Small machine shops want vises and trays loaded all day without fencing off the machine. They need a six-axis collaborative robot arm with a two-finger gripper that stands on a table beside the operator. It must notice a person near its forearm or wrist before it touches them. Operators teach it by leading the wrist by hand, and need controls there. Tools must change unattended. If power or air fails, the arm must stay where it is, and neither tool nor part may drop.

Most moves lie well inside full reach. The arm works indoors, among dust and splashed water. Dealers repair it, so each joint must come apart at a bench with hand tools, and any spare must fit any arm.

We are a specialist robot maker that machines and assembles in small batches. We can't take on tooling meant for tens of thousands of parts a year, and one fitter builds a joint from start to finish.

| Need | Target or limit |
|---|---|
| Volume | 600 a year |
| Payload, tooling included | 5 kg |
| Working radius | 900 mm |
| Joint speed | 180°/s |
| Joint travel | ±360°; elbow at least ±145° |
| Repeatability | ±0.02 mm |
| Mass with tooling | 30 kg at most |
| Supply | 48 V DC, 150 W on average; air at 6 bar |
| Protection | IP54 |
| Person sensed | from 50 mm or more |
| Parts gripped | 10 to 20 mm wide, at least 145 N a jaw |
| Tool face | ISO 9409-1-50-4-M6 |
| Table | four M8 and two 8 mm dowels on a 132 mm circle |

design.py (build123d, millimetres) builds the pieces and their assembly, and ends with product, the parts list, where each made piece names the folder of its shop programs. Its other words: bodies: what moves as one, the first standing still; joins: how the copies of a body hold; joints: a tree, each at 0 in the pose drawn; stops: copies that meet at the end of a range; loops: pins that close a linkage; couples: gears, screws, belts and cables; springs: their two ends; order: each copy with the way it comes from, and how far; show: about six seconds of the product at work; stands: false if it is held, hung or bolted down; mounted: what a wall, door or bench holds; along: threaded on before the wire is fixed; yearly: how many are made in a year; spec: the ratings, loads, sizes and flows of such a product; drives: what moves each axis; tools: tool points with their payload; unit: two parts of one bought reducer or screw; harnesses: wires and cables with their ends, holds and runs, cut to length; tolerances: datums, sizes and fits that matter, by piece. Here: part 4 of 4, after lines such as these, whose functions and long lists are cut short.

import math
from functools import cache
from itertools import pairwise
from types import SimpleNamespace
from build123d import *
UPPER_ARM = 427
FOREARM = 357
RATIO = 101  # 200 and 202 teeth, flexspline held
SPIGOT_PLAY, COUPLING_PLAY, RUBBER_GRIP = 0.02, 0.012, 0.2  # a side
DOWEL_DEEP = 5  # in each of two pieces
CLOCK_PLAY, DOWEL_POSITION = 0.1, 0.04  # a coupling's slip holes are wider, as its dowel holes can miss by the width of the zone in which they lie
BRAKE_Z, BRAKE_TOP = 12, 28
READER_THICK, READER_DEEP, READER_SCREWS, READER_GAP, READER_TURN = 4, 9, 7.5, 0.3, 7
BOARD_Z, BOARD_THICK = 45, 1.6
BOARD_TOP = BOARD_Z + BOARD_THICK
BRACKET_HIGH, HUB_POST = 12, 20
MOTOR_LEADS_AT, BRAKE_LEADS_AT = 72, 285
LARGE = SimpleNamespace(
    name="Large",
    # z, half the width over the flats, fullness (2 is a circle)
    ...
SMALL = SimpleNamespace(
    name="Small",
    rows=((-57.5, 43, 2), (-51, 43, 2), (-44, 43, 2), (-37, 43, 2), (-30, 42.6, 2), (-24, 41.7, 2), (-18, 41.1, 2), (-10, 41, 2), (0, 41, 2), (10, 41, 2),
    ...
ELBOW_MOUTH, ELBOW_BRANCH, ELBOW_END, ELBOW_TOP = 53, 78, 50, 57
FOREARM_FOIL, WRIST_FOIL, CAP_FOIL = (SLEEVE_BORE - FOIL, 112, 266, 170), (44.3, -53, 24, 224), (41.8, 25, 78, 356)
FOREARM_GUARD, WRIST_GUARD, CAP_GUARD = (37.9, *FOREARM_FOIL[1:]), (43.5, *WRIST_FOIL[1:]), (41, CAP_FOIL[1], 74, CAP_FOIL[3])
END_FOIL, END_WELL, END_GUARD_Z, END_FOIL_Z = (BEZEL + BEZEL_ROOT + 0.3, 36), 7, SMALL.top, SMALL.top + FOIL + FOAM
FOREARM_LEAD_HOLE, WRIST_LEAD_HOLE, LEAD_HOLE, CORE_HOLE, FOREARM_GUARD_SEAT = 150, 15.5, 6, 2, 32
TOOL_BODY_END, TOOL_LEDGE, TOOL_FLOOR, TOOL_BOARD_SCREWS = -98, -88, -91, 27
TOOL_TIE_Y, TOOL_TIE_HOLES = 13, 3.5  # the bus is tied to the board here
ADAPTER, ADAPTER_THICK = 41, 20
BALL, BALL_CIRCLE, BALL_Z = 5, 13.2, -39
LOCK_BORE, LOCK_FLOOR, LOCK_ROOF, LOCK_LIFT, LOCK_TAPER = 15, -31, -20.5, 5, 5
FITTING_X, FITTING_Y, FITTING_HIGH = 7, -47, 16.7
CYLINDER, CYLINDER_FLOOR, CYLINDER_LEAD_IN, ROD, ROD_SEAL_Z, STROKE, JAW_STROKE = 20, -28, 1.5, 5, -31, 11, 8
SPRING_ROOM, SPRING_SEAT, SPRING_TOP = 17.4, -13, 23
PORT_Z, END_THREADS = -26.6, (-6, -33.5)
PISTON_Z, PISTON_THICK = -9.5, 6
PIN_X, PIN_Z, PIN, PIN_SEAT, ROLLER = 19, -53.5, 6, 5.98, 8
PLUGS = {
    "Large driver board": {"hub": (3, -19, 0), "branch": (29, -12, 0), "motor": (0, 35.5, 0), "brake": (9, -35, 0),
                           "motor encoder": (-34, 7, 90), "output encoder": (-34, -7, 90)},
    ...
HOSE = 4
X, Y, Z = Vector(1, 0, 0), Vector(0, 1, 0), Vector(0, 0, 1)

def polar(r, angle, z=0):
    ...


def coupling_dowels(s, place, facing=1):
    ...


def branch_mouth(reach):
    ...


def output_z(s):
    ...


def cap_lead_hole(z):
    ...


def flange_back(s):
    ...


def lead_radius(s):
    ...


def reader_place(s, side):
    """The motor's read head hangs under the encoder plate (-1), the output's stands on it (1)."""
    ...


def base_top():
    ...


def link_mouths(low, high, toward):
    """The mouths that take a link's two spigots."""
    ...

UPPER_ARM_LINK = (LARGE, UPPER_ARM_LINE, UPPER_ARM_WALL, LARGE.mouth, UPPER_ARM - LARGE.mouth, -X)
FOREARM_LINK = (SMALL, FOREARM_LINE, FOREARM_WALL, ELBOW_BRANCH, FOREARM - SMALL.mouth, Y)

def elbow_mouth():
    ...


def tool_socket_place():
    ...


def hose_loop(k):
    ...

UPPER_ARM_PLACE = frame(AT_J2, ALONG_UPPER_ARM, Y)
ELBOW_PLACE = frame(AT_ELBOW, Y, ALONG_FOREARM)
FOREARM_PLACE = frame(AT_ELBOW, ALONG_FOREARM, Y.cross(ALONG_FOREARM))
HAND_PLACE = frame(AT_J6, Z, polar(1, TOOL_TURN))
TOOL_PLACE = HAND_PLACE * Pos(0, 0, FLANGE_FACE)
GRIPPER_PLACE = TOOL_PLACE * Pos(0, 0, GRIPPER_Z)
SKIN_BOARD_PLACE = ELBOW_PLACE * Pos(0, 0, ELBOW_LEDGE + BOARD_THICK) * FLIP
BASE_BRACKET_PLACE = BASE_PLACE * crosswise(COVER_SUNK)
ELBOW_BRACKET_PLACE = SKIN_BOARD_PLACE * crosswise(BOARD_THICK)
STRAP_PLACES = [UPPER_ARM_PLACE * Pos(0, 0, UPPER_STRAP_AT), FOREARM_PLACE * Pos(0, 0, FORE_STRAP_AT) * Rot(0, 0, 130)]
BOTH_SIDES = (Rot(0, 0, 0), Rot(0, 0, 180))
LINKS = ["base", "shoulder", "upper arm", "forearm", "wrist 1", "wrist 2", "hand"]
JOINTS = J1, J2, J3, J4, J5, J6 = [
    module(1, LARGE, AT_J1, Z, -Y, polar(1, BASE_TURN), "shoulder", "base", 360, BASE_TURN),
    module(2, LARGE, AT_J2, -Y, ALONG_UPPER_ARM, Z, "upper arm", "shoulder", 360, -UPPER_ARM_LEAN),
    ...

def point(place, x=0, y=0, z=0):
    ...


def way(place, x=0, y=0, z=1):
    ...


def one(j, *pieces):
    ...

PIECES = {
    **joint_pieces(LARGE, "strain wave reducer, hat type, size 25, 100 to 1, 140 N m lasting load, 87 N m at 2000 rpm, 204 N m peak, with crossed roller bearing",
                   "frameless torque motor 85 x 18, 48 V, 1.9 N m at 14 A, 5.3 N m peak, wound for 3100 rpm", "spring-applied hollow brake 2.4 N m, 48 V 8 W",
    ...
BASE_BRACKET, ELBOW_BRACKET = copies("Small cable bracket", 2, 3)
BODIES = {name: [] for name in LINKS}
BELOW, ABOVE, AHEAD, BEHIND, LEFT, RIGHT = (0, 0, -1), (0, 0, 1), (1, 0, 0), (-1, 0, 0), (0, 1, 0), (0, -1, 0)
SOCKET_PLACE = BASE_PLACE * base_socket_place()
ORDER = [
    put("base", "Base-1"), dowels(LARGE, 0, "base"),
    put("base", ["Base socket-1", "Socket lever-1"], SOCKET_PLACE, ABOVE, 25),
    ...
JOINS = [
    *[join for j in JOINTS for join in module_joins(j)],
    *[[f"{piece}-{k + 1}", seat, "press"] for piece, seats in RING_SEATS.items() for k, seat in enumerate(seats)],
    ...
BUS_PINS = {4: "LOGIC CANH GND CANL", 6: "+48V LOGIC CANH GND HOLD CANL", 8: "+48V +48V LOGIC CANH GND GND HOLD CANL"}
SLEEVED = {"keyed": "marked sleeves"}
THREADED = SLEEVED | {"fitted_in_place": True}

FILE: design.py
def socket(board, name, **more):
    return {"board": board, "ref": f"J{list(PLUGS[board.rpartition('-')[0]]).index(name) + 1}", **more}


def driver_socket(j, name, **more):
    return socket(*one(j, "driver board"), name, **more)


def over_socket(j, name, z, share=1, toward=(0, 0)):
    """A point above the driver, that share of the way from a place to one of its sockets."""
    x, y, _ = PLUGS[f"{j.s.name} driver board"][name]
    return point(j.place, toward[0] + share * (x - toward[0]), toward[1] + share * (y - toward[1]), z)


def terminal(on, by, place, at, out, **more):
    return {"on": on, "by": by, "at": point(place, *at), "out": way(place, *out), **more}


def tie(bracket, place, at, along):
    return {"tie": bracket, "at": point(place, *at), "along": way(place, *along)}


def harness(name, after, first, second, via, wires, holds=None, cover=None):
    """From end a to end b by the holds in via, each followed by its free length. A cover lies on the longest run."""
    path = ["a", *via, "b"]
    stops = [k for k, step in enumerate(path) if isinstance(step, str)]
    runs = [path[start:end + 1] for start, end in zip(stops, stops[1:])]
    longest = max(runs, key=lambda run: run[1])
    return {"name": name, "after": after, "ends": {"a": first, "b": second}, "holds": holds or {},
            "runs": [{"via": run, "cover": cover} if cover and run is longest else run for run in runs],
            "wires": [[net, f"a.{a}", f"b.{b}", size, amps] for net, a, b, size, amps in wires]}


def pin_to_pin(nets, size, colours, amps):
    return [(net, k + 1, k + 1, f"{size} {colour}", amps) for k, (net, colour) in enumerate(zip(nets.split(), colours.split()))]


def bus_pins(count, net):
    return [k + 1 for k, name in enumerate(BUS_PINS[count].split()) if name == net]


def bus_wires(first, second, size, amps):
    """The nets that two plugs of so many pins share; between two of eight pins the motors' supply is doubled."""
    kinds = (("+48V", f"{size} red", amps), ("GND", f"{size} black", amps), ("LOGIC", "AWG26 orange", 0.6), ("HOLD", "AWG26 blue", 0.8),
             ("CANH", "AWG28 yellow", 0.05), ("CANL", "AWG28 green", 0.05))
    return [(net, a, b, f"{kind} PTFE flex", load) for net, kind, load in kinds for a, b in zip(bus_pins(first, net), bus_pins(second, net))]


def bundle(s):
    return 2 if s is LARGE else 1.6


def hub_side(j):
    """The tie on a joint's axis, and the way from its output through the hollow shaft to its driver."""
    hold = tie(*one(j, "cable bracket"), j.place, (2.9 - bundle(j.s), 0, BOARD_TOP + HUB_POST - BRACKET_HIGH / 2), ABOVE)
    return hold, [point(j.place, 0, 0, flange_back(j.s) - 4), point(j.place, 0, 0, 20), "hub", 31 if j.s is LARGE else 29, over_socket(j, "hub", 71, 0.5)]


def branch_side(j):
    """The tie at a driver's edge, and the way from the driver down into the housing's cable pocket."""
    x = j.s.board + bundle(j.s) + 0.1
    hold = tie(*one(j, "cable bracket"), j.place, (x, 0, BOARD_TOP + j.s.post - BRACKET_HIGH / 2), BELOW)
    return hold, [32 if j.s is LARGE else 38, over_socket(j, "branch", 71, 0.5, (x, 0)), "edge"], point(j.place, x + 1, 0, 20)

def joint_leads(j):
    s, p, after = j.s, j.place, f"@{j.name} driver"
    rim, coil_top = s.board + 3, s.stack_z + s.stack + s.winding
    motor = terminal(*one(j, "windings"), "lead", p, polar(lead_radius(s), MOTOR_LEADS_AT, coil_top), ABOVE, row=way(p, *polar(1, MOTOR_LEADS_AT + 90)), pitch=2.1)
    brake = terminal(*one(j, "brake body"), "lead", p, polar(s.brake, BRAKE_LEADS_AT, BRAKE_TOP - 4), polar(1, BRAKE_LEADS_AT), row=way(p), pitch=1.3)
    leads = [
        harness(f"{j.name} motor", after, motor, driver_socket(j, "motor", fitted_in_place=True),
                [s.leads["motor"], point(p, *polar(rim, MOTOR_LEADS_AT, BOARD_Z)), over_socket(j, "motor", 70, 0.5, tuple(polar(rim, MOTOR_LEADS_AT)))],
                pin_to_pin("U V W", "AWG16 PTFE" if s is LARGE else "AWG22 PTFE", "red white black", 14 if s is LARGE else 2.5), cover="braid"),
        harness(f"{j.name} brake", after, brake, driver_socket(j, "brake"), [s.leads["brake"], point(p, *polar(rim, BRAKE_LEADS_AT, BOARD_Z)), over_socket(j, "brake", 60, 1.2)],
                pin_to_pin("HOLD BRAKE", "AWG26 silicone", "red blue", 0.2)),
    ]
    for side, kind, nets in ((-1, "Motor", "+5V GND ENC_A ENC_B ENC_Z"), (1, "Output", "+5V GND SSI_CLK SSI_DATA")):
        name = f"{kind.lower()} encoder"
        head = terminal(*one(j, f"{kind} read head"), f"JST GH {len(nets.split())}", p * reader_place(s, side), (-READER_DEEP / 2, 0, READER_THICK / 2), BEHIND, row=way(p, *LEFT))
        leads.append(harness(f"{j.name} {name}", after, head, driver_socket(j, name), [s.leads[name], point(p, -rim, -6 * side, BOARD_Z), over_socket(j, name, 58, 1.2)],
                             pin_to_pin(nets, "AWG30 silicone", "red black white green yellow", 0.1)))
    return leads


def foil_end(electrode, place, foil, guard, z):
    """The core is soldered to the electrode through the guard's hole, and the screen to the guard beside it."""
    return terminal(electrode, "solder", place, (foil[0], 0, z), BEHIND, pins={"1": point(place, foil[0], 0, z), "2": point(place, guard[0], 0, z + CORE_HOLE * 0.8)})


def guarded_lead(start, end, net, first_pin=1):
    return {"kind": "1x0.05 screened flex cable", "d": 1.2, "from": start, "to": end,
            "cores": [[net, "1", str(first_pin), "white", 0.01], ["GUARD", "2", str(first_pin + 1), "screen", 0.01]]}


def electrode_lead(j):
    foil = foil_end(f"Wrist electrode-{j.number - 3}", j.place * Rot(0, 0, 180), WRIST_FOIL, WRIST_GUARD, WRIST_LEAD_HOLE)
    via = [100, point(j.place, *polar(25, 205, 18)), point(j.place, *polar(26, 255, 22)), point(j.place, *polar(SMALL.board + 3, 255, BOARD_Z)), over_socket(j, "electrode", 60, 1.2)]
    return harness(f"{j.name} electrode", foil["on"], foil, driver_socket(j, "electrode", **THREADED), via, []) | {"cables": [guarded_lead("a", "b", "SKIN_A")]}


def cap_electrode_lead(j):
    """Long enough to unplug with the cap lifted."""
    place = j.place * cap_lead_hole(0)
    foil = terminal(f"End electrode-{j.number - 3}", "solder", place, (0, 0, END_FOIL_Z), BELOW,
                    pins={"1": point(place, 0, 0, END_FOIL_Z), "2": point(place, CORE_HOLE * 0.8, 0, END_GUARD_Z)})
    via = [80, point(j.place, -22, 12, 68), point(j.place, -11, 8, 70), point(j.place, -16, -6, 74)]
    return harness(f"{j.name} cap electrode", f"Wrist electrode-{j.number - 3}", foil, driver_socket(j, "cap electrode", **THREADED), via, []) | {
        "cables": [guarded_lead("a", "b", "SKIN_B")]}


def base_bus():
    hub, up = hub_side(J1)
    inlet = terminal("Base socket-1", "solder", SOCKET_PLACE, (0, 0, -8), BELOW, row=way(SOCKET_PLACE, *AHEAD), pitch=2.4)
    foot = tie(BASE_BRACKET, BASE_BRACKET_PLACE, (SMALL.board - 4, 0, BRACKET_HIGH + 2.1), BEHIND)
    return harness("Bus base to J1", "@base cover", inlet, driver_socket(J1, "hub", after="@J1", **THREADED), [41, "foot", 211, *up], bus_wires(8, 8, "AWG22", 3),
                   {"foot": foot, "hub": hub | {"after": "@J1"}})


def shoulder_bus():
    (edge, over, pocket), (hub, up) = branch_side(J1), hub_side(J2)
    return harness("Bus J1 to J2", "@J2", driver_socket(J1, "branch", **SLEEVED), driver_socket(J2, "hub", **THREADED),
                   [*over, 222, pocket, *up], bus_wires(8, 8, "AWG22", 2.5), {"edge": edge, "hub": hub})


def upper_arm_bus():
    (edge, over, pocket), (far, (length, top, _), far_pocket) = branch_side(J2), branch_side(J3)
    return harness("Bus J2 to J3", "@J3", driver_socket(J2, "branch", **SLEEVED), driver_socket(J3, "branch", **SLEEVED),
                   [*over, 436, pocket, point(UPPER_ARM_PLACE, 0, 0, UPPER_ARM / 2), far_pocket, "far", length, top], bus_wires(8, 8, "AWG22", 2),
                   {"edge": edge, "far": far}, "braid")


def elbow_bus():
    hub, up = hub_side(J3)
    service_loop = [point(SKIN_BOARD_PLACE, *at) for at in ((0, -12, 22), (-22, -14, 38), (-22, 10, 55), (0, 4, 72))]
    elbow = tie(ELBOW_BRACKET, ELBOW_BRACKET_PLACE, (7, 0, HUB_POST + 1.8), BEHIND)
    return harness("Bus J3 to skin board", ELBOW_BRACKET, socket("Skin board-1", "hub", **SLEEVED), driver_socket(J3, "hub", after="@forearm", **THREADED),
                   [48, point(SKIN_BOARD_PLACE, -10, 19, 28), point(SKIN_BOARD_PLACE, -2, 23, 21), "elbow", 257, *service_loop, *up], bus_wires(6, 8, "AWG20", 2.5),
                   {"elbow": elbow, "hub": hub | {"after": "@forearm"}})


def forearm_bus():
    edge, over, pocket = branch_side(J4)
    fused = [("+48V>WRIST" if net == "+48V" else net, *rest) for net, *rest in bus_wires(6, 6, "AWG22", 2.5)]
    return harness("Bus skin board to J4", "@skin board", driver_socket(J4, "branch", **SLEEVED), socket("Skin board-1", "branch", **SLEEVED),
                   [*over, 413, pocket, point(FOREARM_PLACE, 0, 0, FOREARM / 2), point(ELBOW_PLACE, 28, 0, -24)], fused, {"edge": edge}, "braid")


def wrist_bus(j, amps):
    """In the wrist a joint's output carries the next housing by its branch."""
    following = JOINTS[j.number]
    (edge, over, pocket), (hub, up) = branch_side(following), hub_side(j)
    return harness(f"Bus {j.name} to {following.name}", f"@{following.name}", driver_socket(following, "branch", **SLEEVED), driver_socket(j, "hub", **THREADED),
                   [*over, 199, pocket, *up], bus_wires(6, 6, "AWG22", amps), {"edge": edge, "hub": hub})


def tool_bus():
    hub, up = hub_side(J6)
    board = HAND_PLACE * Pos(0, 0, TOOL_LEDGE + BOARD_THICK)
    return harness("Bus J6 to tool board", "Tool socket-1", socket("Tool board-1", "hub"), driver_socket(J6, "hub", after="@tool flange", **THREADED),
                   [42, point(board, 12, 17, 13), point(board, 6, 24, 7), "flange", 153, *up], bus_wires(4, 6, "AWG26", 0.6),
                   {"flange": tie("Tool board-1", board, (0, TOOL_TIE_Y, 1.5), RIGHT), "hub": hub | {"after": "@tool flange"}})


def forearm_electrode_leads():
    ends = {name: foil_end(f"Forearm electrode-{k + 1}", FOREARM_PLACE * side * Rot(0, 0, 90), FOREARM_FOIL, FOREARM_GUARD, FOREARM_LEAD_HOLE)
            for k, (name, side) in enumerate(zip("AB", BOTH_SIDES))}
    return {"name": "Forearm electrodes", "after": "@skin board", "ends": {**ends, "board": socket("Skin board-1", "electrodes", fitted_in_place=True)},
            "holds": {"fork": {"at": point(FOREARM_PLACE, 8, 0, FOREARM_LEAD_HOLE - 30), "along": way(FOREARM_PLACE, *BELOW)}},
            "runs": [["A", 55, "fork"], ["B", 55, "fork"], ["fork", 170, point(ELBOW_PLACE, 22, 22, -18), "board"]],
            "cables": [guarded_lead(name, "board", f"SKIN_{name}", 2 * k + 1) for k, name in enumerate(ends)]}


def air_line():
    lines, valve = {"unlock": -FITTING_X, "open": FITTING_X}, Vector(25, 150, 16)
    loops = {name: {"by": f"{name} strap-1", "at": point(STRAP_PLACES[k] * hose_loop(k)), "along": way(STRAP_PLACES[k] * hose_loop(k))}
             for k, name in enumerate(("Upper arm", "Forearm"))}
    return {
        "name": "Air line",
        "ends": {**{f"valve {name}": {"by": "open", "at": list(valve + (0, x / 2, 0)), "out": list(-X)} for name, x in lines.items()},
                 **{name: terminal(f"Air fitting-{1 + (x < 0)}", "fitting", TOOL_PLACE, (x, FITTING_Y, FITTING_HIGH - ADAPTER_THICK), ABOVE) for name, x in lines.items()}},
        "holds": {**loops, "table": {"at": list(valve - X * 46), "along": list(-X)}, "fork": {"at": [308, -184, 345], "along": [-0.6, 0.45, -0.65]}},
        "runs": [*[[f"valve {name}", 47, "table"] for name in lines], ["fork", 75, "unlock"], ["fork", 64, "open"],
                 {"via": ["table", 660, [-120, 125, 5], [-170, 55, 5], [-186, -15, 15], [-191, -56, 65], [-193, -62, 142], [-165, -70, 221], [-122, -80, 295], "Upper arm",
                          520, [13, -85, 393], [60, -40, 396], [12, 50, 440], [-45, 65, 520], [5, 35, 560], "Forearm",
                          575, [182, -50, 502], [268, -75, 501], [345, -85, 500], [404, -150, 472], [368, -200, 409], "fork"], "cover": "ties"}],
        "cables": [{"kind": "PU hose 4x2.5 white", "d": HOSE, "from": f"valve {name}", "to": name} for name in lines],
    }


TOOL_SOCKET_PLACE = HAND_PLACE * tool_socket_place()
HARNESSES = [
    *[lead for j in JOINTS for lead in joint_leads(j)],
    base_bus(), shoulder_bus(), upper_arm_bus(), elbow_bus(), forearm_bus(), wrist_bus(J4, 2), wrist_bus(J5, 1.5), tool_bus(),
    *[lead(j) for j in JOINTS[3:] for lead in (electrode_lead, cap_electrode_lead)],
    forearm_electrode_leads(),
    harness("Keys", "Wrist electrode-3", driver_socket(J6, "keys"), socket("Button board-1", "keys"), [76, point(J6.place, 22, 10, 72), point(J6.place, 8, 16, 78), point(J6.place, 4, 8, 68)],
            pin_to_pin("+3V3 KEYS GND", "AWG30 silicone", "red white black", 0.01)),
    harness("Tool socket", "Tool socket-1", terminal("Tool socket-1", "lead", TOOL_SOCKET_PLACE, (0, 0, -7), BELOW, row=way(TOOL_SOCKET_PLACE, *LEFT), pitch=0.9),
            socket("Tool board-1", "tool", fitted_in_place=True), [55, point(HAND_PLACE, 5, -10, -78), point(HAND_PLACE, -11, -4, -73)],
            pin_to_pin("RS485_A RS485_B DI2 DI1 +24V DO2 DO1 GND", "AWG28 PTFE", "white brown green yellow grey pink blue red", 0.5)),
    air_line(),
]


# ================================================================ tolerances
def coupling_fits(s, place, male=False):
    """Datums and close features of a mouth, or of the spigot that goes into a mouth at that place; the spigot is drawn in the middle of g6."""
    skin = point(place, 0, s.spigot - COUPLING_PLAY * male, -s.spigot_long / 2)
    holes = [{"at": point(p, 0, 0, -DOWEL_DEEP / 2), "size": "H7", "position": DOWEL_POSITION} for p in coupling_dowels(s, place, -1 if male else 1)]
    return [point(place, 0, s.dowel_circle), skin], [{"at": skin, "size": "js6" if male else "H6"}, *holes]


def link_fits(s, line, wall, low, high, toward):
    return [coupling_fits(s, mouth, True) for mouth in link_mouths(low, high, toward)]


CLOSE_FITS = {
    "Base": [coupling_fits(LARGE, Pos(0, 0, base_top()))],
    "Elbow": [coupling_fits(LARGE, elbow_mouth()), coupling_fits(SMALL, branch_mouth(ELBOW_BRANCH))],
    "Tool flange": [coupling_fits(SMALL, Pos(0, 0, output_z(SMALL)))],
    "Upper arm": link_fits(*UPPER_ARM_LINK),
    "Forearm": link_fits(*FOREARM_LINK),
    **{f"{s.name} housing": [coupling_fits(s, branch_mouth(s.mouth))] for s in (LARGE, SMALL)},
    **{f"{s.name} output flange": [coupling_fits(s, Pos(0, 0, output_z(s)), True)] for s in (LARGE, SMALL)},
}

product = {
    "name": "Six-axis collaborative robot arm, 5 kg, with proximity skin, tool changer and parallel gripper",
    "yearly": 600,
    "pieces": PIECES,
    "bodies": BODIES,
    "joins": JOINS,
    "joints": [
        *[{"name": j.name, "type": "hinge", "on": LINKS[j.number - 1], "moves": LINKS[j.number], "at": point(j.place), "axis": way(j.place, *BELOW),
           "range": [-j.travel - j.now, j.travel - j.now]} for j in JOINTS],
        *[{"name": f"{j.name} rotor", "type": "hinge", "on": j.housing_on, "moves": f"{j.name} rotor", "at": point(j.place), "axis": way(j.place, *BELOW)} for j in JOINTS],
        {"name": "grip", "type": "slide", "on": "hand", "moves": "piston", "at": point(GRIPPER_PLACE, 0, 0, PISTON_Z), "axis": way(GRIPPER_PLACE, *BELOW), "range": [0, STROKE]},
        *[{"name": f"jaw {k + 1}", "type": "slide", "on": "hand", "moves": f"jaw {k + 1}", "at": point(GRIPPER_PLACE * side, PIN_X, 0, PIN_Z),
           "axis": way(GRIPPER_PLACE * side, *BEHIND), "range": [0, JAW_STROKE]} for k, side in enumerate(BOTH_SIDES)],
    ],
    "loops": [{"between": ["piston", f"jaw {k + 1}"], "type": "slot", "at": point(GRIPPER_PLACE * side, PIN_X, 0, PIN_Z),
               "axis": way(GRIPPER_PLACE, *LEFT), "along": way(GRIPPER_PLACE * side, *Vector(-JAW_STROKE, 0, STROKE).normalized())} for k, side in enumerate(BOTH_SIDES)],
    "stops": [{"joint": "grip", "at": 0, "between": ["Piston-1", "Cylinder lid-1"]}, {"joint": "grip", "at": STROKE, "between": ["Piston-1", "Gripper body-1"]}],
    "springs": [{"copy": "Closing spring-1", "from": ["hand", point(GRIPPER_PLACE, 0, 0, SPRING_TOP)], "to": ["piston", point(GRIPPER_PLACE, 0, 0, SPRING_SEAT)]},
                {"copy": "Changer spring-1", "from": ["hand", point(TOOL_PLACE, 0, 0, LOCK_ROOF)], "to": ["hand", point(TOOL_PLACE, 0, 0, BALL_Z)]}],
    "couples": [{"follows": f"{j.name} rotor", "drive": j.name, "ratio": -RATIO if j.housing_on == LINKS[j.number] else RATIO,
                 "between": one(j, "wave generator", "flexspline" if j.housing_on == LINKS[j.number] else "rigid ring"), "unit": True} for j in JOINTS],
    "drives": [
        # Rated is the lasting load that the reducer allows; at 75 % the motors give 144 and 32 N m without end. Over a cycle the controller keeps
        # the large reducers' mean torque, weighted by their turns, under 87 N m; standing still costs them no life.
        *[{"joint": j.name, "by": one(j, "stator", "rotor"), "rated": 140 if j.s is LARGE else 24, "peak": peak, "speed": 180, "brake": True}
          for j, peak in zip(JOINTS, (200, 200, 150, 50, 50, 50))],
        {"joint": "grip", "by": ["Gripper body-1", "Piston-1"], "rated": 660, "peak": 700, "speed": 100},  # 40 mm piston at 6 bar, against the spring
    ],
    "tools": [{"on": "Tool flange-1", "at": point(TOOL_PLACE), "payload_kg": 5}],  # changer and gripper count toward it
    "tolerances": {piece: {"general": "ISO 2768-mK", "datums": ends[0][0], "features": [f for _, features in ends for f in features]} for piece, ends in CLOSE_FITS.items()},
    "harnesses": HARNESSES,
    "order": ORDER,
    "show": [
        {"move": {"J2": 4, "J3": 6, "J4": 10}, "seconds": 0.8},
        {"move": {"grip": STROKE}, "seconds": 0.4},
        {"move": {"J2": 4, "J3": -28, "J4": -24}, "seconds": 1},
        {"move": {"J1": 70, "J2": 35, "J3": -55, "J4": -20, "J5": -80, "J6": 180}, "seconds": 1.8},
        {"move": {"J2": 48, "J3": -48, "J4": 0, "J5": 0}, "seconds": 1},
        {"move": {"grip": 0}, "seconds": 0.4},
        {"move": {"J1": 0, "J2": 0, "J3": 0, "J6": 0}, "seconds": 1.6},
    ],
    "stands": False,
    "mounted": ["Base-1"],
    "spec": {
        "grams": 27000,  # 25 kg for the arm, and an estimated 2 kg for adapters, changer and gripper
        "volts": 48, "watts": 150, "ip": 54, "mates": [["Tool flange-1", "PCD 50"], ["Base-1", "PCD 132"]],
        "work": [{"drive": "grip", "by": "spring", "out": "jaw 1", "travel": JAW_STROKE, "newtons": 145}],
        "loads": [{"on": "Tool flange-1", "newtons": 50, "way": [0, 0, -1], "at": point(TOOL_PLACE)}, {"in": "Gripper body-1", "bar": 6}],
        "flows": [{"of": "air", "bar": 6, "bore": 1.5, "in": point(TOOL_PLACE, side * FITTING_X, FITTING_Y, 1 - ADAPTER_THICK), "out": room}
                  for side, room in ((1, point(GRIPPER_PLACE, CYLINDER - 4, 0, PORT_Z)), (-1, point(TOOL_PLACE, 0, 2 - LOCK_BORE, LOCK_FLOOR + 1)))],
    },
}
